Hand-over after the visit to the toy company. They supply a large retail chain and want a toy police coupe that drives about, rises into a robot and folds back into a car, over and over, with no help from the child. It is for children from three years. Yearly volume is 200,000.

**What it must do**
- Drive in both forms on smooth indoor floors, at 0.2 m/s or more on fresh cells, and get away from walls and furniture by itself.
- Change form within 5 s and stay at least 2 s in each form.
- Flash its lamps at front, roof and tail, and play sound.

**Size and supply**
- Car: at most 210 x 90 x 80 mm, to suit the chain's shelf box.
- Robot: at least 150 mm tall and 110 mm across the arms.
- At most 300 g with cells.
- 4.5 V from replaceable AA cells (IEC R6, up to 14.5 mm across and 50.5 mm long).

**What children do to it**
- They pick it up by whatever sticks out.
- They lean on the car's roof with up to 50 N.
- They push the robot down by its head with up to 30 N, standing or halfway. None of this may break it.
- They hold the wheels. It must not get hot.

**Other points**
- EN 71 and EN IEC 62115 apply. The cells may be reached only with a tool, and the fastener must stay with the toy.
- Hair and fluff will get into the running gear. A parent with a screwdriver must be able to clean it.
- The chain reopens its terms every year, and our customer then has to be free to change suppliers. Bought items should be common types that several makers offer.

---

**What has to rise, and what stays on the floor**

The toy must drive in both forms, so the wheels have to stay down during the change. The obvious layout, a car that stands up on its tail, fails there. At the limits of the brief it would also have to lift 0.3 kg x 9.81 x 0.105 m = 0.31 N·m. I leave chassis, cells, gearbox and rear body on the floor and swing only the cabin, nose and doors, about a hinge under the rear roof. I estimate that group at 85 g, centred 69 mm ahead of the hinge: 0.06 N·m.

The hinge sits 23 mm behind the door seam and 59 mm up. A centre panel in the bonnet belongs to the cabin and reaches 87 mm ahead of the seam. Turned through 90 degrees, it stands 59 + 23 + 87 = 169 mm high and becomes the head. The cabin's underside becomes the torso, the nose the chest, and the doors with dummy front wheels the arms.

The drive wheels sit 29.5 mm ahead of the seam, so the closed nose overhangs. The upper body's 85 g x 16 mm ahead of that axle is 1,400 g·mm. The cells alone answer with 60 g x 43 mm = 2,600 g·mm, so the car stays on its rear wheels.

**One motor that never reverses**

Two motors would fit the mass, but the lift motor would need reversing and something to sense its ends. A toothed segment on the hinge has the same fault. I use one 130-size motor turning one way, and a crank and rocker for the lift. With a 10 mm throw and a 14.1 mm rocker, half a crank turn gives exactly 90 degrees, and the dead centres are the car and the robot.

The train is 9 to 42 teeth, a single-start worm on 36 teeth, then 10 to 39: 655 to 1. The motor makes 11,500 rpm at 6 V. A diode against reversed cells leaves 4.1 V, so I assume 6,000 rpm under load. The idler then turns at 9.2 rpm. A six-tooth sector on it drives the crank's gear for half a turn. After that its plain rim runs in a hollow of that gear and locks it. That gives about 3.3 s moving and 3.3 s resting, while the wheels keep running.

The weight asks about 0.06 x 10 / 14.1 = 0.04 N·m at the crank. I allow 0.13 for friction and the other linkages. With a third of the torque surviving the worm, the motor must give 0.13 / 655 / 0.33 = 0.6 mN·m. It runs free at 11,500 x 4.1 / 6 = 7,860 rpm and stalls at about 0.75 A x 5 mN·m/A = 3.7 mN·m. At 6,000 rpm it therefore gives 0.9, which leaves 0.3 for the wheels.

Between crank and gear sits a clutch: two sloping dogs under a 29 N spring. I count on slip at 0.22 N·m. The flanks alone give about 37 N x 2.5 mm = 0.09 and friction has to add the rest, so this is to be tested. A friction of 0.2 brings only 0.09 x 1.2 / 0.8 = 0.14, so the spring must first get stronger or the flanks steeper. Two dogs, not more, because after a slip the rests must fall on the dead centres again.

**Getting away from walls**

A bumper switch with separately driven wheels needs control again. Instead, both drive wheels sit in a turret that can turn endlessly. A long shaft runs forward over the cells, and a 9-tooth pinion turns an 18-tooth crown gear on the turret's upright shaft. A second such pair turns the wheel axle. If the wheels block, the same torque swings the turret until the car is free. With 16 mm tyres the speed is 6,000 / 18.7 = 321 rpm, or 0.27 m/s. The turret is 34.6 mm across, with about 1.1 mm round it in its well.

**Nose, arms and legs**

The nose must end up level, so a rod from the gearbox holds it back as the cabin rises. It finishes about 3 degrees from level. The rod arches over the slider for the arms.

Two rods anchored just under the lift hinge pull that slider 6.7 mm down the spine. Its pins turn the upper links by 28 degrees. The lower links, 31.8 mm between pins against 42.1 for the upper, keep the doors within about 8 degrees of upright. The robot then spans 125 mm over the wheels.

The legs can't be pinned at the hip: from ankle to the torso's lower edge is 25 mm in the car and 41 mm in the robot. So they hinge only at the ankle, springs stand them up, and the torso presses them down as it closes. The thighs end in a skid of 7 mm radius for this.

**Pieces and how they are made**

At 200,000 a year all plastic pieces are injection moulded. Shells are ABS, for knocks, mostly 1.5 mm thick with 1 degree of draft. Side windows and hinge holes need slides. Glazing, grille and lenses are polystyrene. Gears, links and rods are acetal, since they slide on steel and on each other. The fine gears are module 0.5. The sector and its gear are module 1, because the lift force is highest there. Tyres are TPE.

Pins and shafts are cold-headed C10C wire, mostly 2 mm. They are knurled only where they are pressed, and pressed bores lie 0.03 mm under the wire. The rear axle has two turned grooves for its clips. Battery contacts are stamped from spring-steel strip, with tags folded over the bay.

Motor, slide switch, 28 mm speaker, 3 mm LEDs, small plugs, E-clips, the battery door's washer and 2.2 mm screws are bought.

**Wires across two hinges**

Three cells lie across the chassis. Shoulders beside each plus leaf let only a cell's pip through. The motor has its own resettable fuse, which holds 0.3 A and trips by 0.6; a stall draws 0.75 A. Leads that move are 30 AWG. They cross both hinges with slack, held in forks with hot melt on each side. The tail lamps sit in the gearbox, so the rear body carries no wires.

**Putting it together**

Turret, gearbox, arms and upper body are built separately. The chassis takes contacts, speaker and board, then turret, gearbox, hood and foot plate. The upper body is pinned to the gearbox, the legs go on, the rear body slides over, and axle, wheels and their clips close it. For cleaning, two screws from below release the turret's cup with the wheel axle.

**Check against the brief**

- Car size: met, 190.3 x 81.6 x 72.5 mm over lamps and hub caps.
- Robot: met, 169 mm tall and 125 mm across.
- Mass: about 270 g by estimate; to be weighed.
- Supply: met, three AA cells. At their largest they fill 43.5 of the bay's 44.9 mm, and 50.5 of the 53.2 between the contacts.
- Speed: 0.27 m/s at the assumed motor speed; to be tested. The turret clears the floor by only 1.2 mm, so a rug will stop it.
- Getting away from walls: to be tested.
- Change and stay: 3.3 s each at that same speed; to be tested. The 5 s limit needs only 3,930 rpm. A full round takes 13 s, or some 270 an hour; how long the moving leads and the gears last is to be tested.
- No help: the change needs none, but how the legs' skids ride on the torso is to be tested. The guns are screwed fast to the backs of the doors, between two stops: on a hinge they would fall forward as the body tips, and have to be raised by hand. In the car they lie about 0.7 mm above the foot plate, and as the body rises they move up and forward, away from it.
- Lamps and sound: met for the lamps, with six LEDs; the speaker's sound and loudness are to be tested.
- Picked up by a limb: that link and nose pin bear the toy's 3 N isn't shown. Their bending, with the toy held by a dummy wheel or the nose's tip, is to be worked out; the whole arm is to be tested.
- 50 N on the roof: missed at its front edge until the torso has rests. The rear axle sees about 190 MPa if both wheels share the load. Leaned on 24 mm off the middle, one wheel takes 25 + 50 x 24 / 71 = 42 N and the axle sees 320 MPa: its wire must be specified to yield above that, or be thicker. At the roof's front edge, 45 mm ahead of the hinge, the lift rod would see 50 x 45 / 10 = 225 N, more than it and the crank take, unless the doors come to rest on the chassis first. Rod, crank, shell and the chassis's 1.25 mm tongue over the turret are to be tested. The torso must get firm rests on the foot plate, well ahead of the hinge; the gap that spares the rod is to be worked out.
- 30 N on the head, pushed square to its tip: halfway, the clutch gives way at about 3 N. Standing, the crank is on its dead centre and the clutch can't slip. The lift rod then carries 30 x 110 / 10 = 330 N, and as a pin-ended strut it buckles at 222 N. The crank's 2.9 mm web, which the rod pushes off its middle, yields at about 170 N already. So this is missed: the head takes about 15 N. It is the price of dead centres that hold the pose. Well before the lift rod carries 170 N, the crank's stud must snap out of its eye into a slot along the rod, so that the head gives way unharmed. To go right down it needs 2 x 10 = 20 mm, which the rod has in length, with 26.3 mm between its pins, but at 5 mm it is no wider than the stud and must be widened; the snap, and the stud's return as the crank runs on, are to be tested.
- Held wheels: the turret turns instead; if that is held too, the motor stalls and its fuse trips. Once the cells are below about 3.7 V, a stall draws under 0.6 A and the fuse may not trip: the board must then cut the motor off. Heating is to be tested.
- Standards: the door needs a screwdriver and keeps its screw; drop and finger-trap tests are to be done. The screw bites into a plain plastic boss, which will wear with many battery changes; how many it stands is to be tested.
- Cleaning: met. The drive wheels come out with their axle. The rear wheels run on a fixed axle, each behind an E-clip that a screwdriver levers off through the open middle of the hub cap; if they were pressed on, hair there would have to be picked out. How well the clips hold a pulled wheel is to be tested.
- Common bought parts: met, but for the board's sound chip, which isn't chosen yet and must have a second source. A waisted screw for the battery door would be a special, so the door has a common 2.2 x 8 screw for plastics, kept by a retaining washer on its thread; the washer's hold is to be tested. A knurled motor shaft would have to be asked for, so the pinion is pressed on a plain one. Its bore, 0.03 mm under the shaft, presses with about 18 MPa on 15 mm². With a friction of 0.2 at 1 mm radius that holds 18 x 15 x 0.2 x 1 = 54 mN·m when new, against 3.7 at stall. How much of this grip the acetal keeps is to be tested.

Two more weak spots are mine. The slider is held against the spine by a single post. And the nose passes the dummy wheels by an estimated 0.6 mm, so arms that lag by much over 3 degrees would touch it. Before release, the slider's tilt on its post and the arms' lag from play in their pins must be worked out.

The model that follows doesn't have the torso's rests, the snapping stud, the stronger clutch, the stronger rear axle and the motor's cut-off yet. They hold up its release.

design.py (build123d, millimetres) builds the pieces and their assembly, and ends with product, the parts list, where each made piece names the folder of its shop programs. Its other words: bodies: what moves as one, the first standing still; joins: how the copies of a body hold; joints: a tree, each at 0 in the pose drawn; loops: pins that close a linkage; couples: gears, screws, belts and cables; followers: pushed along until they touch; rolls: how it runs on the floor; springs: their two ends; cables: drawn only; order: each copy with the way it comes from, and how far; show: about six seconds of the product at work; along: threaded on before the wire is fixed; yearly: how many are made in a year; spec: the ratings, loads, sizes and flows of such a product; drives: what moves each axis. Part 1 of 4:

FILE: design.py
"""Self-transforming police coupe: a bump-and-go toy car that rises into a robot and folds back by itself.

Body pieces are drawn as they lie in the car: x across, y toward the tail from the door seam, z up from the floor.
The assembly stands as the robot. Outlines on the cabin's underside are given as (x, height in the standing robot).
"""
import math
from functools import cache

from build123d import *


# Moulding and fits
WALL = 1.5
DRAFT, RIB_DRAFT = 1, 0.6  # degrees, on walls and on ribs and bosses
GAP = 0.3  # between panels
PIN_D = 2  # hinge pins and shafts
RUN_D = 2.2  # bore that runs on a pin
KNURL_GRIP = 0.03  # a pressed bore lies this much under the plain wire, and the knurl bites deeper
PRESS_D = PIN_D - KNURL_GRIP
LEAD_IN = 0.3  # chamfer at the mouth of a pressed bore
SEAT = 0.07  # a side, where trim or a lamp is cemented in
PEG_D = 2.5  # socket for a moulded peg
PILOT_D, CLEAR_D, BOSS_D, CUP_D = 1.8, 2.4, 4.2, 5.2  # for 2.2 thread-forming screws; the cup takes the head
LED_D, LED_LEAD = 3, (1.25, 4)  # T-1 lamp; its leads from the middle, and their cropped length
POWER_WIRE, LAMP_WIRE = 0.8, 0.7  # 28 and 30 AWG, over the insulation

# Outer skin
HULL = [  # y, half width at the shoulder, half width and height of the belt edge, crown
    (-112, 37, 32.3, 40, 42.6), (-95, 38, 33.5, 41.8, 44.2), (-78, 38.6, 34.3, 43.2, 45.4), (-60, 39.2, 35, 44.2, 46.5),
    (-40, 39.5, 35.2, 44.5, 47.2), (-20, 39.5, 35.3, 44.5, 47.5), (0, 39.5, 35.3, 44.6, 47.8), (22, 39.5, 35.2, 45.4, 48.5),
    (44, 39.2, 34.5, 46.2, 49.2), (64, 38, 33.2, 46.3, 49), (85, 35.5, 31, 45.5, 47.5)]
CANOPY = [  # y, half width at its foot, half width and height of the roof rail, crown
    (-50, 31, 29.6, 42, 45), (-40, 34, 30.2, 47, 51.5), (-30, 35.2, 28.8, 53, 57.5), (-20, 35.7, 27.2, 58, 62.3),
    (-10, 36, 26.4, 60, 64.2), (0, 36, 26.3, 60.3, 64.5), (12, 36, 26.1, 60, 64.3), (23, 35.5, 25.6, 58.6, 63.4),
    (34, 34.3, 24.9, 55.7, 60.3), (46, 32.3, 24.2, 51.9, 56), (58, 29.8, 23.4, 48, 51.6), (71, 26.5, 22.5, 43.5, 46.8)]
SNOUT = [  # z, y of the prow, x of the corner
    (12, -106, 32), (19.5, -108.5, 33.5), (22.5, -107.2, 33), (31, -107, 33), (33, -107.3, 33), (41, -106.3, 32), (42.5, -104.7, 31.5), (49, -89, 31)]
SNOUT_INSIDE = [(10, -105.2), (40.2, -104.8), (41.3, -103.4), (48, -87)]  # z, y of the prow
SNOUT_SWEEP = 0.15  # how the front falls back toward each side
TAIL = [(14, 80.6), (21, 80.8), (30, 81), (33, 80.3), (40.5, 80), (41, 77), (70, 76)]  # z, y in the middle
TAIL_INSIDE = [(12, 79.2), (39, 78.6), (39.6, 75.4), (69, 74.6)]
TAIL_SAG = 5.5  # at 33 from the middle
SILL_Z, CREASE_Z, SHOULDER_Z, BELT_Z = 10, 19.5, 32, 43.2
CHIN_Z, BUMPER_Z, VALANCE_Z = 14.7, 17, 21  # lower edges of the nose, the rear wings and the tail
CANOPY_FOOT_Z, GLAZING_Z = 40, 46.3
TAB_HALF, TAB_END, TAB_GAP = 15, 16.2, 1.2  # the cabin's roof tab
TAB_PLAY, TAB_Z, TAB_LEAD = 0.5, 61.5, 8  # beside it under the roof, from where the notch opens upward by so many degrees
COWL = [(0, -48), (18, -46.8), (34.6, -42.5)]
PANEL_HALF, PANEL_END, PANEL_ROOT = 10.3, -87, -49.5  # bonnet panel, the back of the head
PANEL_FOOT, PANEL_TOP = 40, 47.3
WIPER_NOTCH = [(10, -42.8), (10.2, -41.3), (13, -41.1), (13.2, -42.5)]
WINDSCREEN = [(0, -43.5), *WIPER_NOTCH, (16, -42.3), (28.3, -38, 1.5), (24, -20.5, 1.5), (12, -22), (0, -22.4)]
REAR_WINDOW = [(0, 31.5), (20.5, 32.5, 1), (19.3, 60, 1.5), (10, 61.7), (0, 62.2)]
SIDE_WINDOW = [(-3, 47.3), (-3, 57.6), (-12, 57, 10), (-21, 54.6, 3), (-25.5, 47.3, 0.6)]
QUARTER_WINDOW = [(2.2, 47.6), (29, 48.6, 0.5), (20, 54.2, 10), (12, 57, 10), (2.2, 57.6)]
MIRROR_Y, MIRROR = -29, [(29, -4, 2.1, 45.4, 49.7), (40.5, -0.3, 1.8, 46.3, 49.2)]  # x, front, back, bottom, top

# Lamps
BAR_HALF, SIREN_HALF, BAR_Y = 25, 7.5, (-19.8, -3)
BAR_DECK, BAR_TOP = 66.2, 72.5
ROOF_SCREW, ROOF_PAD = (13, -15.6), (60.2, 63.3)
ROOF_LED, ROOF_LED_Z = (12, -8.5), BAR_DECK - 2.2
LAMP_Z = (41.2, 49.6)
TAIL_LED, TAIL_LED_Y, TAIL_PEG = (12.5, 43.4), 71.4, (19.5, 43.8)  # the lamps sit in forks of the gearbox
NOSE_LED = (25, -94.5, 36)  # its holder
NOSE_LED_Y = NOSE_LED[1] + 1.9
FOG_LAMP = (25.6, 26.3)

# Wheels
WHEEL_D, HUB_CAP_D, ARCH_R = 30, 22.5, 17.5
REAR_AXLE, REAR_WHEEL_X, REAR_WHEEL_W = (43.5, 15), 40, 9  # y and z, outer face, width
FRONT_AXLE, FRONT_WHEEL_X, FRONT_WHEEL_W = (-75.5, 16.5), 40.4, 7
CAP_SEAT, CAP_PEG_D, CAP_PEG_L = 1.9, 3, 3.4
CLIP_D, CLIP_GROOVE_D, CLIP_T = 4.25, 1.5, 0.4  # E-clips that hold the rear wheels on their axle
REAR_CLIP_X, REAR_CAP_OPENING = REAR_WHEEL_X - CAP_SEAT + 0.2, 11  # a clip's inner face; it comes off through the cap's opening

# Chassis and foot plate
FLOOR_Z, DECK_Z = 3.2, 12
CHASSIS_HALF, WING_HALF, TOE_Y = 30.2, 36.8, -53
FOOT_HALF, FOOT_SLOPE, FOOT_BACK_Y = 29.7, (13.4, 20.2), -13  # heights at the toe and at the back
BAND_HALF, BAND_SLOPE = 19.8, (15.8, 21.2)
HUMP = [  # y, half width, top, and how far the flank spreads
    (TOE_Y + 0.7, 9, 16.3, 4.4), (-38.7, 10.3, 20.1, 4.4), (-38, 9, 23.3, 5.7), (-27, 10.2, 26.4, 4.4), (-12.5, 11.6, 27.6, 3), (-10.5, 13, 29, 1.5), (1, 13, 29, 1.5)]
FOOT_SCREWS = [(22.8, -17.5, 12), (22.8, -42, 7.5)]  # x, y, height of the seat
BODY_SCREWS = [(33.7, 9, DECK_Z), (25.3, 69.5, VALANCE_Z - 0.2)]

# Battery bay for IEC R6 cells, and its contacts
CELL_Y, CELL_Z, CELL_L = (-1, 14, 29), 11.9, 50.3
BAY_HALF, BAY_Y, BAY_TOP, BAY_ROOF = 26.9, (-8.6, 36.6), 20.5, 1.25
LID_T, LID_SCREW = 1.4, (21, 41)
LID_WASHER, LID_WASHER_Z = (4, 1.9, 0.5), FLOOR_Z + 2.6  # across, bore, height: behind the door's lip it bites on the screw's thread and keeps the screw
PLUS_SIDES, MARK_X = (1, -1, 1), 19  # where each cell's plus lies, and its marks
GUARD_X, GUARD_Y, GUARD_Z = (24.05, 25.6), (3.1, 7.2), 9  # shoulders beside each plus leaf
LID_TAB_X, LID_TAB_W = 17, 5.8
CELL_PITCH = CELL_Y[1] - CELL_Y[0]
STRIP, CONTACT_H = 0.2, (-7, 7.2)
STRIP_BEND = 4 * STRIP
TAG_W, TAG_L, TAG_HOLE_D = 3, 2.6, 1.5  # the part that is folded over the bay
TAG_FOLD = BAY_TOP - CELL_Z + 0.02
TAG_END = TAG_FOLD + math.pi / 2 * (STRIP_BEND + STRIP / 2) + TAG_L  # before it is folded
BRIDGE_LEAVES, END_LEAVES = (-CELL_PITCH / 2, CELL_PITCH / 2), (0,)
LEAF_L, LEAF_W, LEAF_GAP, LEAF_ROOT = 7.6, 4, 0.8, -6
LEAF_ANGLE, LEAF_FREE = 12.5, 5.5  # degrees as fitted, and further when free: 1 to 4 N on cells of 49.2 to 50.5

# Speaker, board and switch
SPEAKER_Y, SPEAKER_D, SPEAKER_PADS_Z = 55, 28, 3.7
BOARD_X, BOARD_Y, BOARD_Z, BOARD_T = (0, 28), (45.6, 69.6), 13, 1.2
BOARD_CORNER, BOARD_NOTCH = 8.8, (11.2, 3.2)  # cut off round a body screw; x and width of the wires' way in the front edge
BOARD_SCREWS = [(15.5, 48.4), (12.6, 66.2)]
SWITCH_AT, SWITCH_TRAVEL, SWITCH_PINS, SWITCH_HOLE_D = (23.6, 55.3), 4, (-4.7, 0, 4.7), 1.6
SOCKETS = {"Supply": (13.2, 55.5, 4), "Gearbox": (18, 63.9, 5), "Lamp": (18.6, 55.5, 3)}  # JST SH, upright: x, y and ways, with way 1 toward the tail
SOCKET_PITCH, SOCKET_H, PLUG_TOP = 1, 4.25, 6.3
PLUG_GRIP = 0.02  # at each end, for the friction lock

# Legs
ANKLE, ANKLE_D = (-8, 25.5), 7.2
LEG_X, LUG_X, LEG_BACK = (14.8, 24), (26.9, 29.4), -5.1
LEG_HOLLOW = [(16, 30.5), (22.8, 30.5), (23.1, 49), (22.2, 57), (21.9, 60), (20.8, 63), (16.2, 63), (15.2, 60), (15.2, 57), (14, 50), (15.7, 44)]
SKID_Z, SKID_R = 66.6, 7  # from this height the thigh's back curves away, so that it rides over the torso's relief as the body folds
ANKLE_WIRE, ANKLE_COIL, ANKLE_TANG = 0.3, 3.6, 8  # the spring
ANKLE_TURNS, ANKLE_PITCH = 6, 0.32
ANKLE_DIP, ANKLE_PRELOAD = 28, 40  # degrees
ANKLE_RISE = ANKLE_PITCH * (ANKLE_TURNS + (90 - ANKLE_DIP) / 360)

# Gearing
MODULE, SHIFT, END_PLAY = 0.5, 0.3, 0.15
PINION, SHAFT_GEAR, CROWN = 9, 42, 18  # teeth
WORM_WHEEL, WORM_PINION, IDLER = 36, 10, 39
# The dwell: a sector on the idler turns the clutch gear half a turn, then its rim runs in one of the gear's two hollows and locks it
SECTOR_MODULE, CLUTCH_GEAR, SECTOR_TEETH = 1, 14, 6  # both have the pitch circle of 14 teeth
SECTOR_X, SECTOR_ROOT, SECTOR_BACKLASH = (1.6, 5), 5.6, 0.14
RIM_R, RIM_ANGLE, RIM_PLAY = 7, 168, 0.1
SECTOR_LEAD = 90  # degrees from the middle of the dwell to its end
PINION_L, CROWN_ROOT, CROWN_T, CROWN_HUB, CROWN_TOOTH = 3, 3.1, 1.2, 2.4, 1.15
WORM_D, WORM_L, WORM_Y, WORM_WHEEL_HALF = 5, 5, 60.5, 1.2
SHAFT_Z, CHAMBER_Y = 22, (72.1, 75.4)
MOTOR_RISE, MOTOR_FACE_Y = 3.3, 70.5
MOTOR_L, MOTOR_TAG = 25, (6.6, 3)  # a terminal from the axis, and its length
CRANK, CRANK_SHAFT_D, CRANK_HUB_D = (43, 39.2), 3, 7
CLUTCH_X, CLUTCH_HEAD_X = (1, 4.7), -9.5
DOGS, DOG_H, DOG_ANGLES = 2, 0.9, (33, 13)  # two, so that a slip keeps the dwells at the dead centres; half angles at foot and crest give flanks of 45 degrees
CLUTCH_SPRING = dict(wire=0.9, outer=6, coils=6, fitted=CLUTCH_X[0] - CLUTCH_HEAD_X, free=14)

# Gearbox, hood and turret
CASE_X, CASE_WALL = (-4.6, -2.4, 8.5, 9.9), 1.4  # the frame's wall outside and inside, the cover's inside and outside
CASE_SCREWS = [(69.9, 43.5), (34.2, 26.6), (30, 52.5)]
CASE_FEET = [(9.5, 21.5, BAY_TOP), (17.6, 72.6, 12.5), (15.5, 40, BAY_TOP + 0.3)]  # x, y, height of the seat; the last is the pair of outriggers under the tower
OUTRIGGER_T, OUTRIGGER_TOP = 1.7, 24.5
STRAP_SCREWS, STRAP_X = [(56, 39.2), (48.8, 12.4)], -19.95
HOOD_HALF, HOOD_Y, HOOD_Z = 24.5, (1.9, 33.8), (29.4, 45)
HOOD_GAP = (-7, 19)
TURRET_Y, TURRET_D, WELL_D, TURRET_TOP = -29.5, 34.6, 37, 16.2
TURRET_LID_T, TURRET_SCREWS, TURRET_SEAT_Z, SPIGOT_H = 1.3, [(0, 10.7), (0, -10.7)], 5.7, 0.8
TURRET_BOX, TURRET_BORE_D = (7.5, 8.3), 2.15
BRIDGE_Z, BRIDGE_PEGS = (10.4, 11.6), [(3.2, 4.6), (3.2, -4.6)]  # the turret's lower bearing
DRIVE_WHEEL_D, DRIVE_WHEEL_X, DRIVE_HUB_X = 16, (9, 13), TURRET_BOX[0] + 0.2
TONGUE_HALF, TONGUE_T, TONGUE_STEP = 4.5, 1.25, 1  # it steps up over the tyres

# Lift
HINGE, LIFT = (23, 59), 90
NOSE_HINGE = (-60, 40)
THROW, ROD_X, ROD_T = 10, 13.7, 2.4
STUD_D, STUD_EYE_D = 5, 7.8  # the crank's stud, and the rod's eye on it
HINGE_HUB_D, TOWER_X, CHEEK_X, STRAP_OUT = 4.2, 3.3, (9, 11.2), 13  # the cheek on the rod's side is thickened to the last
NOSE_ANCHOR, NOSE_PIN = (10.7, 57), (-64, 33)
NOSE_ROD_T, ANCHOR_X = 3, 4.2
HEEL_H, HEEL_D = 126.5, 3  # where the raised nose rests on the torso
SLIDER_ANCHOR, SLIDER_EYE, SLIDER_ROD_X = (23.5, 53.6), (-6, 47.6), 5.4  # a rod on each side
FRAME_X, FRAME_Z, NOSE_SCREW = (11.2, 13), (17, 18.5), (17, -94.5)

# Forks that take the lamp wires on each side of both hinges; a drop of hot melt in each relieves the solder joints
FORK_T, FORK_SLOT = 1.4, LAMP_WIRE + 0.1
WIRE_CLIP_X = 21.5  # on the hood
LIFT_FORK, COWL_FORK, NOSE_FORK = (13.2, 12.4, 50.9), (16.6, -40, 43.8), (15.7, -73, 33.8)

# Shafts and pins
REAR_AXLE_L, DRIVE_AXLE_L = 79.6, 26
TURRET_SHAFT_Z, LONG_SHAFT_Y = (BRIDGE_Z[0], 24.7), (TURRET_Y + 3.7, 76.7)
CRANK_SHAFT_L, CRANK_SHAFT_HEAD = 22.4, (6, 1.5)
LINK_PIN_L, PIN_HEAD = 6, (4, 0.8)
ROD_PIN_D, ROD_PIN_HEAD, ROD_EYE_D, ROCKER_PIN_L = 3, (5, 0.8), 6.6, 10  # from the lift rod into the spine
ROCKER_BOSS_X = ROD_X + ROD_T - ROCKER_PIN_L
ANKLE_PIN_L, GEAR_PIN_L, ANCHOR_PIN_L, SLIDER_ANCHOR_PIN_L = 18, 14.4, 8.4, 16.5
LIFT_PIN_L, NOSE_PIN_L, CROSS_PIN_D = 24.2, 26.4, 2.5

# Torso and arms: the layers from the belly up, as z in the car
TORSO_Z = (32.4, 33.9, 35.3)  # face, back, rim
LOWER_Z, UPPER_Z = (35.5, 38), (38.2, 40.7)  # the arm links
SPINE_Z, SLIDER_Z = (41, 42.6), (42.8, 44.8)
SPINE_TAIL_Y, SPINE_TAIL_Z = (16.5, 31.3), (33.7, 35.3)
LOWER_PIVOT, LOWER_KNEE, LOWER_END = (15, 87), (6.5, 114.6), (28, 116)
UPPER_PIVOT, UPPER_END, POST_D = (7, 89), (24, 127.5), 3.8
SLIDER_W = 7.4
SLIDER_PIN, SLIDER_PIN_D, GUIDE_H = (20, 91), 3.4, 73
TORSO_SCREWS = [(7.5, 126), (6.3, 74.5)]
KEEL_X, KEEL_Y, CHEEK_Y = (1.6, 3), -18, 2.2  # two ribs between the links, and how far they and the cheeks run forward
DOOR = [(-0.4, SILL_Z), (-0.4, BELT_Z), (-46, BELT_Z), (-51.5, 35.5), (-58, 30.5), (-58, SILL_Z)]
DOOR_INSIDE, DOOR_SEAT = 31.2, 0.6
DOOR_SCREWS = [(-6.5, 33.5), (-6.5, 27), (-46.5, 31)]
NECK_Z, NECK_T = (14.4, 28.4), 3.2  # from the carrier to its wheel
GUN_PIVOT, GUN_X = (-21, 23.8), (26.9, 30.9)
GUN_LEAN = 10  # degrees back from upright, which keep it off the foot plate in the car
GUN_POST_X, BARREL_X = GUN_X[0] + 1, GUN_X[0] + 0.9  # the post ends just under the gun's face, so that the screw clamps the gun

# Head
FACE_Y, CHIN_H = -77.5, 148.6
FACE_PEG = (6.2, -78.5)
SKULL_SIZE = (8.7, 8, 13)  # half width, crown, jaw
SKULL = [(0, 1), (2.5, 0.95), (4.6, 0.81), (6.3, 0.58), (7.3, 0.33), (7.7, 0.12)]  # depth, share of that size


# ---------------------------------------------------------------- drawing aids
CUT, KEEP = Mode.SUBTRACT, Mode.INTERSECT
ALONG = {"x": (Plane.YZ, 1), "y": (Plane.XZ, -1), "z": (Plane.XY, 1)}  # sketches are (y, z), (x, z) and (x, y)


def outline(points, radius=0):
    """A polygon. A third number in a point is that corner's own radius."""
    if sum(a[0] * b[1] - b[0] * a[1] for a, b in zip(points, [*points[1:], points[0]])) < 0:
        points = points[::-1]
    with BuildSketch() as sketch:
        Polygon(*[p[:2] for p in points], align=None)
        for p in points:
            if r := p[2] if len(p) > 2 else radius:
                fillet(sketch.vertices().sort_by_distance((*p[:2], 0))[0], r)
    return sketch.sketch


def whole(half):
    """The points of a half outline that starts and ends on the middle, and those of its other half."""
    points = [*half, *[(-p[0], *p[1:]) for p in half[::-1] if p[0]]]
    return [b for a, b, c in zip([points[-1], *points], points, [*points[1:], points[0]]) if b[0] or a[1] != b[1] or c[1] != b[1]]


def rect(u0, u1, v0, v1, radius=0):
    return outline([(u0, v0), (u1, v0), (u1, v1), (u0, v1)], radius)


def rounds(d, *centres):
    with BuildSketch() as sketch:
        with Locations(*[c[:2] for c in centres]):
            Circle(d / 2)
    return sketch.sketch


def band(width, *points):
    """A strip with round ends through the points."""
    with BuildSketch() as sketch:
        for a, b in zip(points, points[1:]):
            with Locations(((a[0] + b[0]) / 2, (a[1] + b[1]) / 2)):
                SlotCenterToCenter(math.dist(a, b), width, rotation=bearing(a, b))
    return sketch.sketch


def inset(points, by):
    """A polygon's points with every side moved inward."""
    turn = math.copysign(1, sum(a[0] * b[1] - b[0] * a[1] for a, b in zip(points, [*points[1:], points[0]])))
    moved = []
    for a, b, c in zip([points[-1], *points], points, [*points[1:], points[0]]):
        one, two = math.radians(bearing(a, b) + 90 * turn), math.radians(bearing(b, c) + 90 * turn)
        reach = by / (1 + math.cos(two - one))
        moved.append((b[0] + reach * (math.cos(one) + math.cos(two)), b[1] + reach * (math.sin(one) + math.sin(two)), *[max(r - by, 0.2) for r in b[2:]]))
    return moved


def flip(points):
    return [(-p[0], *p[1:]) for p in points]


def pair(*points):
    return [*points, *flip(points)]


def both(sketch):
    """A sketch with its twin on the other side of the car."""
    return Sketch([*sketch.faces(), *[-face.mirror(Plane.YZ) if face.mirror(Plane.YZ).normal_at().Z < 0 else face.mirror(Plane.YZ) for face in sketch.faces()]])


def level(axis, at):
    plane, way = ALONG[axis]
    return plane.offset(way * at)


def pad(sketch, start, end, axis="z", draft=DRAFT, mode=Mode.ADD):
    """Extrudes a sketch along an axis; the draft narrows it toward the end."""
    way = ALONG[axis][0].z_dir * (ALONG[axis][1] * math.copysign(1, end - start))
    faces = [face if face.normal_at().dot(way) > 0 else -face for face in (level(axis, start) * sketch).faces()]
    return extrude(faces, abs(end - start), taper=draft, mode=mode)


def pocket(sketch, mouth, floor, axis="z", draft=DRAFT):
    return pad(sketch, mouth, floor, axis, draft, CUT)


def holes(d, centres, start, end, axis="z"):
    return pad(rounds(d, *centres), start, end, axis, 0, CUT)


def pilots(centres, mouth, floor, axis="z"):
    """Cored holes for thread-forming screws."""
    return pocket(rounds(PILOT_D, *centres), mouth, floor, axis, RIB_DRAFT)


def press_bore(low, high, d=PRESS_D):
    """A bore about z with a lead-in at each end."""
    r, mouth = d / 2, d / 2 + LEAD_IN
    return turned([(0, low), (mouth, low), (r, low + LEAD_IN), (r, high - LEAD_IN), (mouth, high), (0, high)], CUT)


def lead_in(d, centres, mouth, way, axis="x"):
    """The chamfer at the mouth of a bore that runs from there along way."""
    return pocket(rounds(d + 2 * LEAD_IN, *centres), mouth, mouth + way * LEAD_IN, axis, 45)


def relief(points, start, end, bevel, axis="z", mode=Mode.ADD):
    """A raised panel whose top is smaller by the bevel all round."""
    return loft([level(axis, start) * outline(points), level(axis, end) * outline(inset(points, bevel))], ruled=True, mode=mode)


def slab(sketch, start, end, axis="z", draft=0):
    """An extrusion as a solid of its own, to trim others with."""
    with BuildPart() as solid:
        pad(sketch, start, end, axis, draft)
    return solid.part


def fin(profile, x0, x1, root, tip):
    """An upright plate along y with this side view, x0 to x1 thick at the height root and drafted toward tip."""
    with BuildPart() as plate:
        pad(rect(x0, x1, -120, 120), root, tip, draft=RIB_DRAFT)
        pad(profile, x0 - 1, x1 + 1, "x", 0, KEEP)
    return plate.part


def turned(points, mode=Mode.ADD):
    """Revolves a half section (radius, z) about z."""
    return revolve((Plane.XZ * outline(points)).faces(), Axis.Z, mode=mode)


def other_hand(part):
    with BuildPart() as other:
        add(part)
        mirror(about=Plane.YZ, mode=Mode.REPLACE)
    return other.part


def twin(solid):
    return [solid, solid.mirror(Plane.YZ)]


# ---------------------------------------------------------------- linkages
def bearing(a, b):
    return math.degrees(math.atan2(b[1] - a[1], b[0] - a[0]))


def polar(centre, radius, angle):
    return centre[0] + radius * math.cos(math.radians(angle)), centre[1] + radius * math.sin(math.radians(angle))


def swung(point, centre, angle):
    return polar(centre, math.dist(point, centre), bearing(centre, point) + angle)


def meet(a, ra, b, rb, side):
    """Where a link of length ra from a meets one of length rb from b: left of a to b for side 1, right for -1."""
    d = math.dist(a, b)
    return polar(a, ra, bearing(a, b) + side * math.degrees(math.acos((d * d + ra * ra - rb * rb) / (2 * d * ra))))


def lying(points):
    """(x, height in the robot) as (x, y) in the car."""
    return [(p[0], sum(HINGE) - p[1], *p[2:]) for p in points]


# Lift: a crank and rocker whose dead centres are the car and the robot
ROCKER = THROW / math.sin(math.radians(LIFT / 2))
ROD_L = math.sqrt(math.dist(HINGE, CRANK) ** 2 - ROCKER ** 2 + THROW ** 2)
ROCKER_PIN = meet(HINGE, ROCKER, CRANK, ROD_L - THROW, -1)
ROCKER_UP = swung(ROCKER_PIN, HINGE, -LIFT)
CRANK_ANGLE = bearing(CRANK, ROCKER_UP)
CRANK_PIN = polar(CRANK, THROW, CRANK_ANGLE)
# Nose: its rod's anchor lies ahead of the hinge, so that it starts slowly
NOSE_UP = swung(NOSE_HINGE, HINGE, -LIFT)
NOSE_PIN_UP = meet(NOSE_UP, math.dist(NOSE_HINGE, NOSE_PIN), NOSE_ANCHOR, math.dist(NOSE_ANCHOR, NOSE_PIN), -1)
NOSE_TILT = bearing(NOSE_UP, NOSE_PIN_UP) - bearing(NOSE_HINGE, NOSE_PIN)
# Arms: their rod's anchor lies under the hinge, so that they start at once
ANCHOR_SEEN = swung(SLIDER_ANCHOR, HINGE, LIFT)
STROKE = ANCHOR_SEEN[0] - math.sqrt(math.dist(SLIDER_ANCHOR, SLIDER_EYE) ** 2 - (ANCHOR_SEEN[1] - SLIDER_EYE[1]) ** 2) - SLIDER_EYE[0]
SLIDER_EYE_UP = swung((SLIDER_EYE[0] + STROKE, SLIDER_EYE[1]), HINGE, -LIFT)
SLIDER_PIN_DOWN = (SLIDER_PIN[0], SLIDER_PIN[1] - STROKE)
UPPER_SWING = math.degrees(math.asin((SLIDER_PIN[1] - UPPER_PIVOT[1]) / math.dist(UPPER_PIVOT, SLIDER_PIN_DOWN))) - bearing(UPPER_PIVOT, SLIDER_PIN_DOWN)
UPPER_OUT = swung(UPPER_END, UPPER_PIVOT, -UPPER_SWING)
LOWER_OUT = meet(LOWER_PIVOT, math.dist(LOWER_PIVOT, LOWER_END), UPPER_OUT, math.dist(UPPER_END, LOWER_END), -1)
LOWER_SWING = bearing(LOWER_PIVOT, LOWER_END) - bearing(LOWER_PIVOT, LOWER_OUT)
ARM_LEAN = bearing(LOWER_END, UPPER_END) - bearing(LOWER_OUT, UPPER_OUT)
# Gear centres
MOTOR = (-math.sqrt((MODULE * (PINION + SHAFT_GEAR) / 2) ** 2 - MOTOR_RISE ** 2), SHAFT_Z + MOTOR_RISE)  # x, z
WORM_AXLE = (WORM_Y, SHAFT_Z + (WORM_D + MODULE * WORM_WHEEL) / 2)
SECTOR_CENTRES = SECTOR_MODULE * CLUTCH_GEAR
IDLER_AXLE = meet(CRANK, SECTOR_CENTRES, WORM_AXLE, MODULE * (WORM_PINION + IDLER) / 2, -1)
DRIVE_AXLE_Z = DRIVE_WHEEL_D / 2


# ---------------------------------------------------------------- the car's outer skin
def hull_section(y, half, belt_x, belt_z, crown, wall):
    """Sill, crease, shoulder, belt and deck. Inside, the flanks run straight so that the core draws."""
    belt = (belt_x - 0.7 * wall, belt_z - 0.9 * wall)
    if wall:
        flank = [(half - 1.55 * wall, 3), (half - 1.75 * wall, SHOULDER_Z + 1)]
    else:
        flank = [(half - 0.5, 5), (half - 0.4, CREASE_Z), (half - 1, CREASE_Z + 2), (half, SHOULDER_Z)]
    bulge = (flank[-1][0] * 0.62 + belt[0] * 0.38, flank[-1][1] * 0.42 + belt[1] * 0.58)
    deck = [belt, (belt[0] * 0.6, belt[1] * 0.27 + (crown - wall) * 0.73), (0, crown - wall)]
    with BuildSketch(level("y", y)) as section:
        with BuildLine():
            Polyline(*flip(flank)[::-1], *flank)
            for side in ([flank[-1], bulge, belt], flip([flank[-1], bulge, belt])):
                ThreePointArc(*side)
            Spline(*whole(deck)[:3], *flip(deck[:2])[::-1])
        make_face()
    return section.sketch


@cache
def hull(wall=0):
    with BuildPart() as body:
        loft([hull_section(*row, wall) for row in HULL])
    return body.part


def canopy_section(y, foot, rail_x, rail_z, crown, wall, slope):
    drop = wall * math.hypot(1, slope)
    rail = (rail_x - 0.75 * wall, rail_z - 0.75 * drop)
    foot = (foot - 1.12 * wall, CANOPY_FOOT_Z - 1.4 * wall)
    roof = [rail, (rail[0] * 0.82, rail[1] * 0.5 + (crown - drop) * 0.5), (rail[0] * 0.45, rail[1] * 0.11 + (crown - drop) * 0.89)]
    with BuildSketch(level("y", y)) as section:
        with BuildLine():
            Polyline(*flip([rail, foot]), foot, rail)
            Spline(*roof, (0, crown - drop), *flip(roof)[::-1])
        make_face()
    return section.sketch


@cache
def canopy(wall=0):
    slopes = [(b[4] - a[4]) / (b[0] - a[0]) for a, b in zip([CANOPY[0], *CANOPY], [*CANOPY[1:], CANOPY[-1]])]
    with BuildPart() as body:
        loft([canopy_section(*row, wall, slope) for row, slope in zip(CANOPY, slopes)])
    return body.part


@cache
def skin(wall=0):
    """The whole car before its ends are shaped; with a wall, the room inside."""
    with BuildPart() as body:
        add(hull(wall))
        add(canopy(wall))
    return body.part


def snout_plan(z, prow, corner):
    front = [(0, prow), (corner / 2, prow + SNOUT_SWEEP * corner * 0.42), (corner, prow + SNOUT_SWEEP * corner)]
    cheek = [front[-1], (corner + 4, front[-1][1] + 4.5), (corner + 9, front[-1][1] + 18)]
    with BuildSketch(level("z", z)) as plan:
        with BuildLine():
            for arc in (front, cheek, flip(front), flip(cheek)):
                ThreePointArc(*arc)
            Polyline(cheek[-1], (45, -30), (-45, -30), *flip(cheek[-1:]))
        make_face()
    return plan.sketch


@cache
def snout(back=0):
    """The shape of the front, or that shape moved back."""
    with BuildPart() as body:
        loft([snout_plan(z, prow + back, corner) for z, prow, corner in SNOUT], ruled=True)
    return body.part


@cache
def snout_room(back=0):
    with BuildPart() as body:
        plans = [(z, prow + back, 31 - 0.02 * z) for z, prow in SNOUT_INSIDE]
        loft([level("z", z) * outline(whole([(0, y), (x, y + SNOUT_SWEEP * x), (x + 3.6, y + 9.5), (x + 10, y + 26), (x + 10, -28), (0, -28)])) for z, y, x in plans], ruled=True)
    return body.part


def tail_plan(middle, half=45, front=GAP):
    with BuildSketch() as plan:
        with BuildLine():
            corner = (half, middle - TAIL_SAG * (half / 33) ** 2)
            ThreePointArc(corner, (0, middle), *flip([corner]))
            Polyline(corner, (half, front), (-half, front), *flip([corner]))
        make_face()
    return plan.sketch


def tail(rows, front=GAP):
    with BuildPart() as body:
        loft([level("z", z) * tail_plan(y, front=front + (z - SILL_Z) * 0.01) for z, y in [(0, rows[0][1]), *rows[1:]]], ruled=True)
    return body.part


def tail_y(middle, x):
    return middle - TAIL_SAG * (x / 33) ** 2


def arch_flare(axle, out):
    with BuildPart() as flare:
        turned([(0, 33), (ARCH_R + 7.3, 33), (ARCH_R + 5, out - 2), (ARCH_R + 2, out), (0, out)])
    return twin(level("x", 0).location * Pos(*axle) * flare.part)


def glaze(opening, rim):
    """Smoked glazing: a liner under the roof, within the plan rim, and a pane that stands flush in the opening."""
    with BuildPart() as liner:
        add(canopy(WALL + 0.1))
        pad(rim, GLAZING_Z, 70, draft=RIB_DRAFT, mode=KEEP)
        add(slab(outline(inset(opening, SEAT)), GLAZING_Z, 70) & canopy(0.1))
        add(canopy(WALL + 1.3), mode=CUT)
        add(slab(outline(inset(opening, 1.2)), 40, 70) & canopy(1.4), mode=CUT)
    return liner.part


# ---------------------------------------------------------------- rear body
@cache
def rear_room(wall=WALL):
    with BuildPart() as room:
        add(skin(wall))
        add(tail([(z, y + WALL - wall) for z, y in TAIL_INSIDE], front=-5), mode=KEEP)
    return room.part


def hinge_relief():
    """The roof is thinner over both ends of the lift hinge"""
    return slab(both(rect(CHEEK_X[0] - 1, STRAP_OUT + 1, HINGE[0] - 4, HINGE[0] + 3)), 55, 65) & canopy(WALL - 0.5)


def make_rear_body():
    with BuildPart() as body:
        add(skin())
        add(arch_flare(REAR_AXLE, 40))
        add(tail(TAIL), mode=KEEP)
        with BuildPart(mode=CUT):
            add(rear_room())
            pocket(both(rect(24.9, 45, -3, 2.3)), 70, 24.5, draft=RIB_DRAFT)  # bulkheads
            pocket(both(rect(CHASSIS_HALF + 0.3, 45, -3, 1.7)), 25, DECK_Z + 0.2, draft=RIB_DRAFT)
            for x, y, z in BODY_SCREWS:
                pad(rounds(BOSS_D + 0.4, *pair((x, y))), 50, z, draft=RIB_DRAFT, mode=CUT)
            pad(both(rect(BODY_SCREWS[0][0], 40, BODY_SCREWS[0][1] - 0.9, BODY_SCREWS[0][1] + 0.9)), 50, DECK_Z + 1, draft=RIB_DRAFT, mode=CUT)
        pocket(outline([(-5, 0), (-5, SILL_Z), (REAR_AXLE[0], SILL_Z), (REAR_AXLE[0], BUMPER_Z), (90, BUMPER_Z + 0.6), (90, 0)]), -45, 45, "x", 0)
        for side in (1, -1):
            pocket(rounds(2 * ARCH_R, REAR_AXLE), side * 45, side * 31, "x", 0)
            pocket(outline(QUARTER_WINDOW), side * 45, side * 24.2, "x", 0)
        pocket(rect(-CHASSIS_HALF - 0.4, CHASSIS_HALF + 0.4, 0, VALANCE_Z), 85, 73, "y", 0)
        pocket(outline(whole(REAR_WINDOW)), 70, 44, draft=0)
        add(hinge_relief(), mode=CUT)
        notch = rect(-TAB_HALF - TAB_PLAY, TAB_HALF + TAB_PLAY, -5, TAB_END + TAB_GAP)
        pocket(notch, TAB_Z, 55, draft=0)
        pocket(notch, TAB_Z, 70, draft=-TAB_LEAD)
        holes(LED_D + 1, pair(TAIL_LED), 85, 72, "y")
        holes(PEG_D, pair(TAIL_PEG), 85, 72, "y")
        for x, y, z in BODY_SCREWS:
            pilots(pair((x, y)), z, z + 9)
    return body.part


def make_rear_glazing():
    return glaze(whole(REAR_WINDOW), outline(whole([(0, 30), (17, 30), (17, 2.4), (34, 2.4), (34, 31), (22.3, 36), (21.3, 62), (0, 64)])))


def make_tail_lamp():
    """A clear channel across the tail, fluted inside."""
    low, high = LAMP_Z
    with BuildPart() as lamp:
        pad(rect(-32.5, 32.5, low, high, 2), 68, 84, "y", 1)
        pad(tail_plan(81.8), 30, 60, draft=0, mode=KEEP)
        with BuildPart(mode=CUT):
            pad(rect(-31.2, 31.2, low + 1.2, high - 1.3, 1), 68, 84, "y", 1)
            pad(tail_plan(80.6), 30, 60, draft=0, mode=KEEP)
            with Locations(*[(x, tail_y(80.6, x) + 0.3, (low + high) / 2) for x in (-28, -19, -7, -2.5, 2.5, 7, 19, 28)]):
                Cylinder(0.9, high - low, mode=CUT)
        pad(tail_plan(77.05), 30, 60, draft=0, mode=CUT)
        pad(rounds(PEG_D - 2 * SEAT, *pair(TAIL_PEG)), tail_y(81, TAIL_PEG[0]), tail_y(75.6, TAIL_PEG[0]), "y", 0)
    return lamp.part


# ---------------------------------------------------------------- cabin
def cabin_plan(grow=0):
    """The roof within its seams; grown, the opening that the nose leaves for it."""
    cowl = [(x, y - grow) for x, y in [(PANEL_HALF + grow - 0.2, COWL[0][1] + 0.7), *COWL[1:]]]
    if grow:
        return outline(whole([(0, PANEL_END - grow), (cowl[0][0], PANEL_END - grow), *cowl, (45, COWL[-1][1]), (45, 0), (0, 0)]))
    return outline(whole([(0, PANEL_ROOT - 1), (cowl[0][0], PANEL_ROOT - 1), *cowl, (COWL[-1][0], -GAP), (TAB_HALF, -GAP), (TAB_HALF, TAB_END), (0, TAB_END)]))


def make_cabin():
    """Roof, pillars and mirrors, with the roof tab behind and the bonnet panel, the back of the head, in front."""
    inside = PANEL_HALF - 1.4
    with BuildPart() as wing_mirror:
        loft([level("x", x) * rect(MIRROR_Y + y0, MIRROR_Y + y1, z0, z1, 0.8) for x, y0, y1, z0, z1 in MIRROR], ruled=True)
        add(canopy(WALL - 0.3), mode=CUT)
    with BuildPart() as cabin:
        add(skin())
        add(skin(WALL), mode=CUT)
        pad(cabin_plan(), BELT_Z + GAP, 70, draft=0, mode=KEEP)
        pad(outline(whole([(0, PANEL_END), (PANEL_HALF, PANEL_END, 0.8), (PANEL_HALF, PANEL_ROOT), (0, PANEL_ROOT)])), PANEL_FOOT, PANEL_TOP)
        pocket(rect(-inside, inside, PANEL_END + 1.4, PANEL_ROOT + 1), PANEL_FOOT, PANEL_TOP - 2)
        add(twin(fin(rounds(5.4, NOSE_HINGE), inside, PANEL_HALF, PANEL_FOOT, PANEL_FOOT - 3)))
        pad(both(rounds(4.6, FACE_PEG) + rect(FACE_PEG[0], inside + 0.5, FACE_PEG[1] - 2.3, FACE_PEG[1] + 2.3)), PANEL_TOP - 1, PANEL_FOOT)  # sockets for the face
        holes(PEG_D, pair(FACE_PEG), PANEL_FOOT, PANEL_FOOT + 3)
        pocket(rounds(PEG_D, *pair(FACE_PEG)), PANEL_FOOT + 3, PANEL_TOP - 2, draft=3)
        holes(PRESS_D, [NOSE_HINGE], -12, 12, "x")
        add(twin(wing_mirror.part))
        add(slab(both(rect(TAB_HALF, 35, -2.1, -0.4)), 64, BELT_Z + GAP, draft=RIB_DRAFT) & canopy(0.5) - canopy(WALL + 1.6))  # lip along the roof seam
        for side in (1, -1):
            pocket(outline(SIDE_WINDOW), side * 45, side * 24.2, "x", 0)
        pocket(outline(whole(WINDSCREEN)), 70, 44, draft=0)
        pad(rounds(5.2, *pair(ROOF_SCREW)), *ROOF_PAD, draft=0)
        holes(CLEAR_D, pair(ROOF_SCREW), 55, 70)
        holes(4.4, pair(ROOF_LED), 55, 70)
    return cabin.part


def make_cabin_glazing():
    return glaze(whole(WINDSCREEN), outline(whole([(0, -45), (17, -44), (33, -38), (33, -2.2), (23.4, -2.2), (23.4, -17), (17, -20), (0, -20.6)])))


def lens_seat(grow=0):
    return rect(SIREN_HALF + 1.6 - grow, BAR_HALF - 1.8 + grow, BAR_Y[0] + 1.55 - grow, BAR_Y[1] - 1.55 + grow, 1.2 + grow)


def make_light_bar():
    """The lamps' base, with the siren between the two lenses."""
    front, back = BAR_Y
    with BuildPart() as bar:
        pad(rect(-BAR_HALF - 0.1, BAR_HALF + 0.1, front - 0.1, back + 0.1, 2.8), 57, BAR_DECK)
        pocket(rect(-BAR_HALF + 1.2, BAR_HALF - 1.2, front + 1.2, back - 1.2, 1.5), 57, BAR_DECK - 1.2)
        add(canopy(-0.1), mode=CUT)
        relief([(-SIREN_HALF, front + 0.3), (SIREN_HALF, front + 0.3), (SIREN_HALF, back - 0.3), (-SIREN_HALF, back - 0.3)], BAR_DECK, BAR_TOP, 0.9)
        pocket(rect(-SIREN_HALF + 1.4, SIREN_HALF - 1.4, front + 1.7, back - 1.7), BAR_DECK - 1.3, BAR_TOP - 1.6, draft=7)
        for x in (-3.6, 0, 3.6):
            pocket(rect(x - 0.9, x + 0.9, front + 3.5, back - 3.5), BAR_TOP, BAR_TOP - 0.4)
        pad(both(lens_seat(-SEAT)), BAR_DECK, BAR_DECK + 1, draft=0)
        pad(rounds(4.6, *pair(ROOF_SCREW)), BAR_DECK - 1, ROOF_PAD[1])
        holes(CLEAR_D, pair(ROOF_SCREW), 60, 70)
        holes(LED_D + 2 * SEAT, pair(ROOF_LED), 60, 70)
    return bar.part


def make_lens():
    with BuildPart() as lens:
        pad(lens_seat(1.3), BAR_DECK, BAR_TOP, draft=3)
        fillet(lens.faces().sort_by(Axis.Z)[-1].edges(), 1.4)
        pocket(lens_seat(), BAR_DECK, BAR_DECK + 1.1, draft=0)
        pocket(lens_seat(), BAR_DECK + 1.1, BAR_TOP - 1.3, draft=4)
        for x in (13, 16.2, 19.4):  # flutes
            pad(rect(x - 0.6, x + 0.6, BAR_Y[0] + 2.6, BAR_Y[1] - 2.6), BAR_TOP - 1.3, BAR_TOP - 1.7, draft=30)
    return lens.part


@cache
def skull(rise=0):
    """The face's dome, about its own middle, pointing down: ovals that close toward the brow."""
    with BuildPart() as dome:
        for depth, share in SKULL:
            with BuildSketch(level("z", -depth * (1 + rise / SKULL[-1][0]))):
                half, crown, jaw = [(size + rise) * share for size in SKULL_SIZE]
                with BuildLine():
                    Spline(*whole([(0, -crown), (0.7 * half, -0.72 * crown), (half, 0), (0.74 * half, 0.7 * jaw), (0, jaw)]), periodic=True)
                make_face()
        loft()
    return dome.part


def face_hollow(grow=0):
    return outline(inset(whole([(0, -83.6), (3.6, -82.6), (4.5, -80), (4.5, -76.6), (5.4, -73), (4.4, -68.2), (0, -68.2)]), -grow))


def make_robot_face():
    back, front, chin = PANEL_FOOT, PANEL_FOOT - 1.3, lying([(0, CHIN_H)])[0][1]
    centre = Pos(0, FACE_Y, front + 0.2)

    def raised(sketch, rise):
        add(slab(sketch, front + 0.1, front - 11, draft=DRAFT) & centre * skull(rise))

    def sunk(sketch, rise):
        add(slab(sketch, front - 11, front - 1, draft=DRAFT) - centre * skull(rise), mode=CUT)

    eyes = lying(pair((4.1, 158.4)))
    with BuildPart() as face:
        add(centre * skull())
        raised(outline(lying(whole([(0, 160.4), (1.5, 161), (2.9, 163.6), (3.2, 167.2), (0, 167.6)]))), 1.1)  # crest
        raised(both(outline(lying([(1.9, 160.2), (3.4, 162.3), (5.2, 162.6), (7.9, 160.4), (7.6, 158.9), (5, 161), (3.2, 160.7)]))), 1.3)  # brows
        raised(both(outline(lying([(4.2, 165.9), (6.3, 164.8), (6.8, 162.6), (4.4, 163.6)]))), 0.8)  # temples
        raised(both(outline(lying([(1.3, 157.2), (2.6, 156), (5, 155.6), (7.2, 157), (7.4, 155.6), (5.2, 154.2), (1.2, 155.4)]))), 0.9)  # cheeks
        raised(outline(lying(whole([(0, 155), (1.7, 156), (0.8, 158.6), (1.2, 160.8), (0, 160.6)]))), 1.5)  # nose
        raised(outline(lying(whole([(0, 155.3), (1.6, 154.9), (7.7, 151.6), (6.2, 148), (0, 148)]))), 1.9)  # mask
        raised(both(outline(lying([(3.6, 152), (4.8, 152.6), (6.2, 150.6), (4.9, 149.7)]))), 2.6)  # filters
        sunk(both(Sketch([band(0.25, *lying([(x, h), (x + 0.9, h - 1.5)])) for x, h in ((4.2, 151.9), (4.7, 152.1))])), 2.3)  # their ribs
        sunk(rounds(4.5, *eyes), -0.5)
        sunk(outline(lying(whole([(0, 162.8), (1.3, 162.8), (1.7, 165.2), (0, 165.2)]))), 0.3)
        sunk(outline(lying(whole([(0, 153.2), (1, 152.7), (2.1, 150.5), (0, 150.5)]))), 1)  # mouth
        for x, y in eyes:
            with Locations((x, y, front - 5.6)):
                Sphere(1.8, rotation=(90, 0, 0))
        pad(both(outline(lying([(7.2, 159.2), (9.8, 159), (9.8, 153.2), (6.8, 152.4)]))), front + 0.2, front - 2.6, draft=4)  # ears
        for h in (154.4, 155.6, 156.8):
            pocket(both(band(0.4, *lying([(8.7, h), (9.2, h)]))), front - 2.6, front - 2.3, draft=0)
        pad(rect(-12, 12, PANEL_END - 2, chin) - rect(-2.2, 2.2, chin - 0.5, chin + 1), back, 20, draft=3, mode=KEEP)  # notched under the chin for the nose rod
        pad(rect(-PANEL_HALF + 0.2, PANEL_HALF - 0.2, PANEL_END + 0.1, chin + 0.2, 0.8), back, front, draft=0)
        pocket(face_hollow(), back, front - 3.6, draft=20)
        pad(rounds(PEG_D - 2 * SEAT, *pair(FACE_PEG)), back, back + 2.8, draft=0)
    return face.part


# ---------------------------------------------------------------- nose
UPPER_GRILLE = whole([(0, 40), (16, 39.6), (31.2, 38.9), (30.5, 35.4), (27.5, 34), (14, 33.2), (0, 32.8)])
LOWER_GRILLE = whole([(0, 28.4), (17.6, 28.3), (19.6, 23.3), (0, 23.2)])
HEAD_LAMP = [(24.4, 34.6), (28, 35.1), (29.9, 38.1), (24.4, 38.3)]
FOG_PLATE = [(21.5, 29.8), (29, 30), (29.2, 22.9), (22.7, 22.9)]
FOG_FACE_Y = -102.9
SCOOP = [(42.4, -102.3, 13.4), (PANEL_TOP, -96.5, 11.4)]  # z, y of the prow, half width


@cache
def nose_room(wall=WALL):
    with BuildPart() as room:
        add(hull(wall))
        add(snout_room(wall - WALL), mode=KEEP)
    return room.part


def make_nose():
    x, y = NOSE_SCREW
    with BuildPart() as nose:
        add(hull())
        add(arch_flare(FRONT_AXLE, 39.6))
        add(snout(), mode=KEEP)
        loft([level("z", z) * outline(whole([(0, prow), (half - 0.6, prow + 2), (half, PANEL_END + 3), (0, PANEL_END + 3)])) for z, prow, half in SCOOP], ruled=True)
        relief(whole([(0, -99), (9.2, -97.4), (9, PANEL_END - 4.5), (0, PANEL_END - 4.5)]), PANEL_TOP, PANEL_TOP - 0.7, 0.5, mode=CUT)
        with BuildPart(mode=CUT):
            add(nose_room())
            relief(whole([(0, -98), (10.6, -96.2), (10.8, PANEL_END + 4), (0, PANEL_END + 4)]), 41, PANEL_TOP - 2, 1.2)
            pad(rounds(BOSS_D + 0.3, *pair(NOSE_SCREW)), 46, FRAME_Z[1], draft=RIB_DRAFT, mode=CUT)
        pocket(outline([(-120, 0), (-120, CHIN_Z), (FRONT_AXLE[0], CHIN_Z), (-63, 31.2), *inset(DOOR, -GAP - 0.2)[4:1:-1], (-40, BELT_Z + GAP), (-20, BELT_Z + GAP), (-20, 0)]), -45, 45, "x", 0)
        pocket(cabin_plan(0.5) + rect(-PANEL_HALF - 0.5, PANEL_HALF + 0.5, PANEL_END - 1.5, -50), 55, 38, draft=0)
        for side in (1, -1):
            pocket(rounds(2 * ARCH_R, FRONT_AXLE), side * 45, side * 31, "x", 0)
        pocket(outline(whole([(0, 10), (25, 10), (23, CHIN_Z), (20.5, FRAME_Z[0]), (0, FRAME_Z[0])])), -112, -99, "y", 0)
        pocket(outline(UPPER_GRILLE, 0.5) + outline(LOWER_GRILLE, 0.6), -112, -99, "y", 0)
        add(slab(outline(whole([(0, 29.6), (18.4, 29.4), (21, 22.6), (0, 22.6)])), -112, -99, "y") - snout(0.4), mode=CUT)  # the intake's surround
        add(slab(both(outline([(28, 23), (32.6, 23), (32.6, 27), (31.5, 28.6), (28, 28.8)])), -112, -99, "y") - snout(0.5), mode=CUT)  # brake ducts
        pocket(both(outline(FOG_PLATE, 0.8)), -112, -99, "y", 0)
        pilots(pair((x, y)), FRAME_Z[1], FRAME_Z[1] + 9)
    return nose.part


def make_grille():
    """Both grilles on one smoked backing, cemented in from behind."""
    with BuildPart() as grille:
        pad(outline(inset(UPPER_GRILLE, SEAT), 0.5) + outline(inset(LOWER_GRILLE, SEAT), 0.6), -112, -95, "y", 0)
        add(snout(0.5), mode=KEEP)
        cells = [rect(x + 0.45, x + 5.55, z, z + 1.5) for x in range(0, 24, 6) for z in (34.6, 36.9)]
        mesh = [rect(x + 0.2, x + 0.8, z, z + 1.1) for x in range(17) for z in (24.2, 26.3)]
        head_lamp = outline(HEAD_LAMP, 0.5) - outline(inset(HEAD_LAMP, 0.7), 0.3)
        add(slab(both(Sketch([*cells, *mesh, head_lamp])), -112, -95, "y") - snout(1.1), mode=CUT)
        add(slab(outline(whole([(0, 22.2), (20, 22.2), (20, 32.2), (29, 32.8), (30, 35), (0, 35)])), -112, -95, "y") & snout_room(0.05))
        add(snout_room(1.2), mode=CUT)
    return grille.part


@cache
def make_left_fog_lamp():
    """Cemented in from behind, up to its flange."""
    with BuildPart() as lamp:
        pad(outline(inset(FOG_PLATE, SEAT), 0.8), FOG_FACE_Y, -98, "y", 0)
        pocket(rounds(6.2, FOG_LAMP), FOG_FACE_Y, FOG_FACE_Y + 0.5, "y", 0)
        pad(rounds(5, FOG_LAMP), FOG_FACE_Y + 0.5, FOG_FACE_Y - 0.6, "y", 0)
        fillet(lamp.faces().sort_by(Axis.Y)[0].edges(), 0.8)
        add(slab(rect(20.6, 30, 22, 30.9), -112, -98, "y") & snout_room(0.05))
        add(snout_room(1.15), mode=CUT)
    return lamp.part


def make_right_fog_lamp():
    return other_hand(make_left_fog_lamp())

def make_nose_frame():
    """The plate under the nose, with the hinge arms and the lamp holders"""
    x, y, z = NOSE_LED
    low, high = FRAME_Z
    with BuildPart() as frame:
        pad(outline(whole([(0, -104.8), (20.4, -101.7), (20.4, -99.4), (30.6, -99.4), (33, -96), (33, -91), (FRAME_X[1] + 0.2, -90), (0, -90)])), low, high, draft=0)
        arm = outline([(-95, low), (-90, low), (-86, 21), (-68, 31.4), NOSE_PIN, (NOSE_HINGE[0] + 2.4, NOSE_HINGE[1] - 1.4), (NOSE_HINGE[0] - 1.5, NOSE_HINGE[1] + 2.4), (-95, 24.5)])
        heel = swung((lying([(0, HEEL_H)])[0][1], TORSO_Z[0] - HEEL_D / 2 - 0.15), NOSE_HINGE, -LIFT - NOSE_TILT)
        add(twin(fin(arm + band(5.6, NOSE_PIN, NOSE_HINGE) + band(HEEL_D, heel, (-78, 27.6)) + band(HEEL_D, heel, (-70.6, 32)), FRAME_X[0] - 0.1, FRAME_X[1] + 0.2, low, 45)))
        pad(both(rect(x - 3.2, x + 3.2, y - 2.1, y + 1.1)), high, z + 3, draft=RIB_DRAFT)
        holes(LED_D + 2 * SEAT, pair((x, z)), y - 3, y + 2, "y")
        x, y, z = NOSE_FORK
        for side in (1, -1):
            pad(rect(y - FORK_T / 2, y + FORK_T / 2, z - 1.7, z + 1.7), side * (FRAME_X[1] - 0.3), side * (x + 1.6), "x")
            pocket(rect(y - FORK_T, y + FORK_T, z - FORK_SLOT / 2, z + FORK_SLOT / 2), side * (x + 1.6), side * (x - 0.9), "x", 0)
        holes(RUN_D, [NOSE_HINGE], -15, 15, "x")
        holes(CROSS_PIN_D - KNURL_GRIP, [NOSE_PIN], -15, 15, "x")
        holes(CLEAR_D, pair(NOSE_SCREW), low, high)
    return frame.part


# ---------------------------------------------------------------- torso
TORSO = [(0, 67), (3, 67), (5.6, 72), (7.6, 66), (22.4, 66), (22.6, 78), (24.7, 83), (24.2, 85.6), (21.2, 88.8), (20, 88.8), (17.4, 94.6),
         (17.9, 95.6), (16.5, 101), (24.3, 108.2), (25.2, 118), (25.2, 121.8), (18.5, 123.5), (17, 130), (2.2, 130), (2.2, 124), (0, 124)]
DIAMOND = [(0, 93.2), (7.4, 85.9), (5.5, 83.7), (5.2, 81.5), (2, 78.4), (0, 78)]
BELLY_PLATE = [(3.7, 110.3), (10.4, 110.3), (13.6, 105.2), (11.8, 104.5), (12.2, 96.5), (10, 90.9), (7.3, 89.6), (2.1, 94.7), (2.6, 98), (4.6, 104), (3.7, 105)]
SHOULDER_PLATE = [(16.3, 116), (17.6, 120.5), (22.8, 119.8), (22.5, 114), (20.2, 110.7)]
HIP_SLIT = [(17.2, 72.5), (19.2, 72.5), (19.2, 76.6), (17.2, 76.6)]
ARMOUR = [  # outline on one side, rise, bevel; in the thighs' track the plates stand nearly level
    ([(12.6, 99), (16.1, 101.1), (23.7, 108.5), (24.6, 118), (24.6, 121.3), (18, 123), (16.5, 129.4), (14.6, 129.4), (14.6, 114), (9, 109)], 1.4, 0.4),  # chest
    ([(14, 66.6), (21.8, 66.6), (22, 78.1), (24.1, 83.1), (23.6, 85.3), (21.2, 87.8), (17, 82), (13, 79.6), (14.2, 77)], 1.5, 0.7),  # hip
    ([(0.9, 67.6), (2.7, 67.6), (5.7, 73.6), (7.8, 81.5), (6.3, 83.2), (3, 80), (0.9, 78.5)], 2, 0.6),  # groin
    ([(1.1, 103), (3.2, 103), (3.2, 111.4), (1.1, 111.4)], 2.2, 0.5),  # breastbone
    ([(10, 112.4), (12.3, 114.1), (18.2, 106.8), (15.5, 104.8)], 1.9, 0.7),  # straps
    ([(12.7, 114.4), (14.9, 116), (21.2, 108.9), (18.6, 107.1)], 1.9, 0.7),
    ([(0.9, 112.9), (1.8, 115.2), (12.1, 115.2), (12.1, 124), (14.2, 124), (14, 114.6), (10.4, 112.6)], 1.6, 0.5),  # collar
    ([(12.8, 96.6), (14.6, 99.6), (16.2, 100.5), (17.4, 95.8), (12.4, 93.7)], 1.5, 0.3),  # flank
    ([(10.2, 88), (15.4, 84), (19.8, 88.2), (18.5, 90.4), (15.1, 87.2), (11.5, 89.8)], 1.6, 0.5),  # belt
    ([(7.9, 84), (10.8, 87), (13.4, 84.9), (11.5, 80.6), (9, 81.2)], 1.7, 0.7),
    ([(8.7, 68.6), (11.7, 68.6), (11.7, 73.3), (8.7, 73.3)], 1.5, 0.5),
]
PISTONS = [[(11.9, 91.9), (13.6, 89)], [(13.4, 92.9), (15.2, 89)], [(15.4, 93.2), (17.1, 90.2)]]
HOSES = [[(13, 78.6), (11.6, 78.2), (10.2, 75.8), (7.4, 75.4)], [(13.3, 76.6), (11.5, 74.4), (7, 73.9)], [(12.6, 70.8), (13.4, 70.8)], [(8.2, 70.8), (8.9, 70.8)]]


def blue_areas(by, slits=True):
    plates = [whole(DIAMOND), *[side for half in (BELLY_PLATE, SHOULDER_PLATE, HIP_SLIT)[:2 + slits] for side in (half, flip(half))]]
    return [lying(inset(plate, by)) for plate in plates]


def make_torso():
    face, back, rim = TORSO_Z
    with BuildPart() as torso:
        relief(lying(whole(TORSO)), rim, face, 0.3)
        pocket(outline(lying(inset(whole(TORSO), 1.4))), rim, back, draft=0)
        for points, rise, bevel in ARMOUR:
            for side in (points, flip(points)):
                relief(lying(side), face, face - rise, bevel)
        relief(lying(whole([(0, 95.4), (9.5, 86), (6.6, 80.8), (0, 75.8)])), face, face - 1.8, 0.4)
        relief(lying(whole([(0, 67.5), (0.8, 67.5), (0.8, 78), (0, 78)])), face, face - 2.4, 0.3)
        for runs, rise in ((PISTONS, 1.4), (HOSES, 1.1)):
            for run in runs:
                pad(both(band(1.4, *lying(run))), face, face - rise, draft=0)
        for area in blue_areas(0):
            pocket(outline(area), rim, face - 3, draft=0)
        pocket(outline(lying(whole([(0, 115.8), (11.5, 115.8), (11.5, 121.5), (0, 121.5)])), 0.6), rim, face - 3, draft=0)
        pocket(outline(lying(whole([(0, 121), (2.3, 121), (2.3, 124.5), (0, 124.5)]))), rim, back, draft=0)  # the rim gives way to the nose rod
        pad(rounds(6.4, *lying(pair(LOWER_PIVOT))), back, LOWER_Z[0] - 0.1, draft=0)
        pad(rounds(POST_D, *lying(pair(LOWER_PIVOT))), LOWER_Z[0] - 0.1, LOWER_Z[1], draft=0)
        pad(rounds(BOSS_D + 0.2, *lying(pair(*TORSO_SCREWS))), back, SPINE_Z[0])
        pilots(lying(pair(*TORSO_SCREWS)), SPINE_Z[0], back)
    return torso.part


def insert_hollows(grow=0):
    plates = Sketch([outline(area) for area in blue_areas(1.3 - grow, False)[:3]])
    return plates - rounds(7.4 - 2 * grow, *lying(pair(UPPER_PIVOT))) + rounds(2.6 + 2 * grow, *lying(pair((20.2, 116.4))))
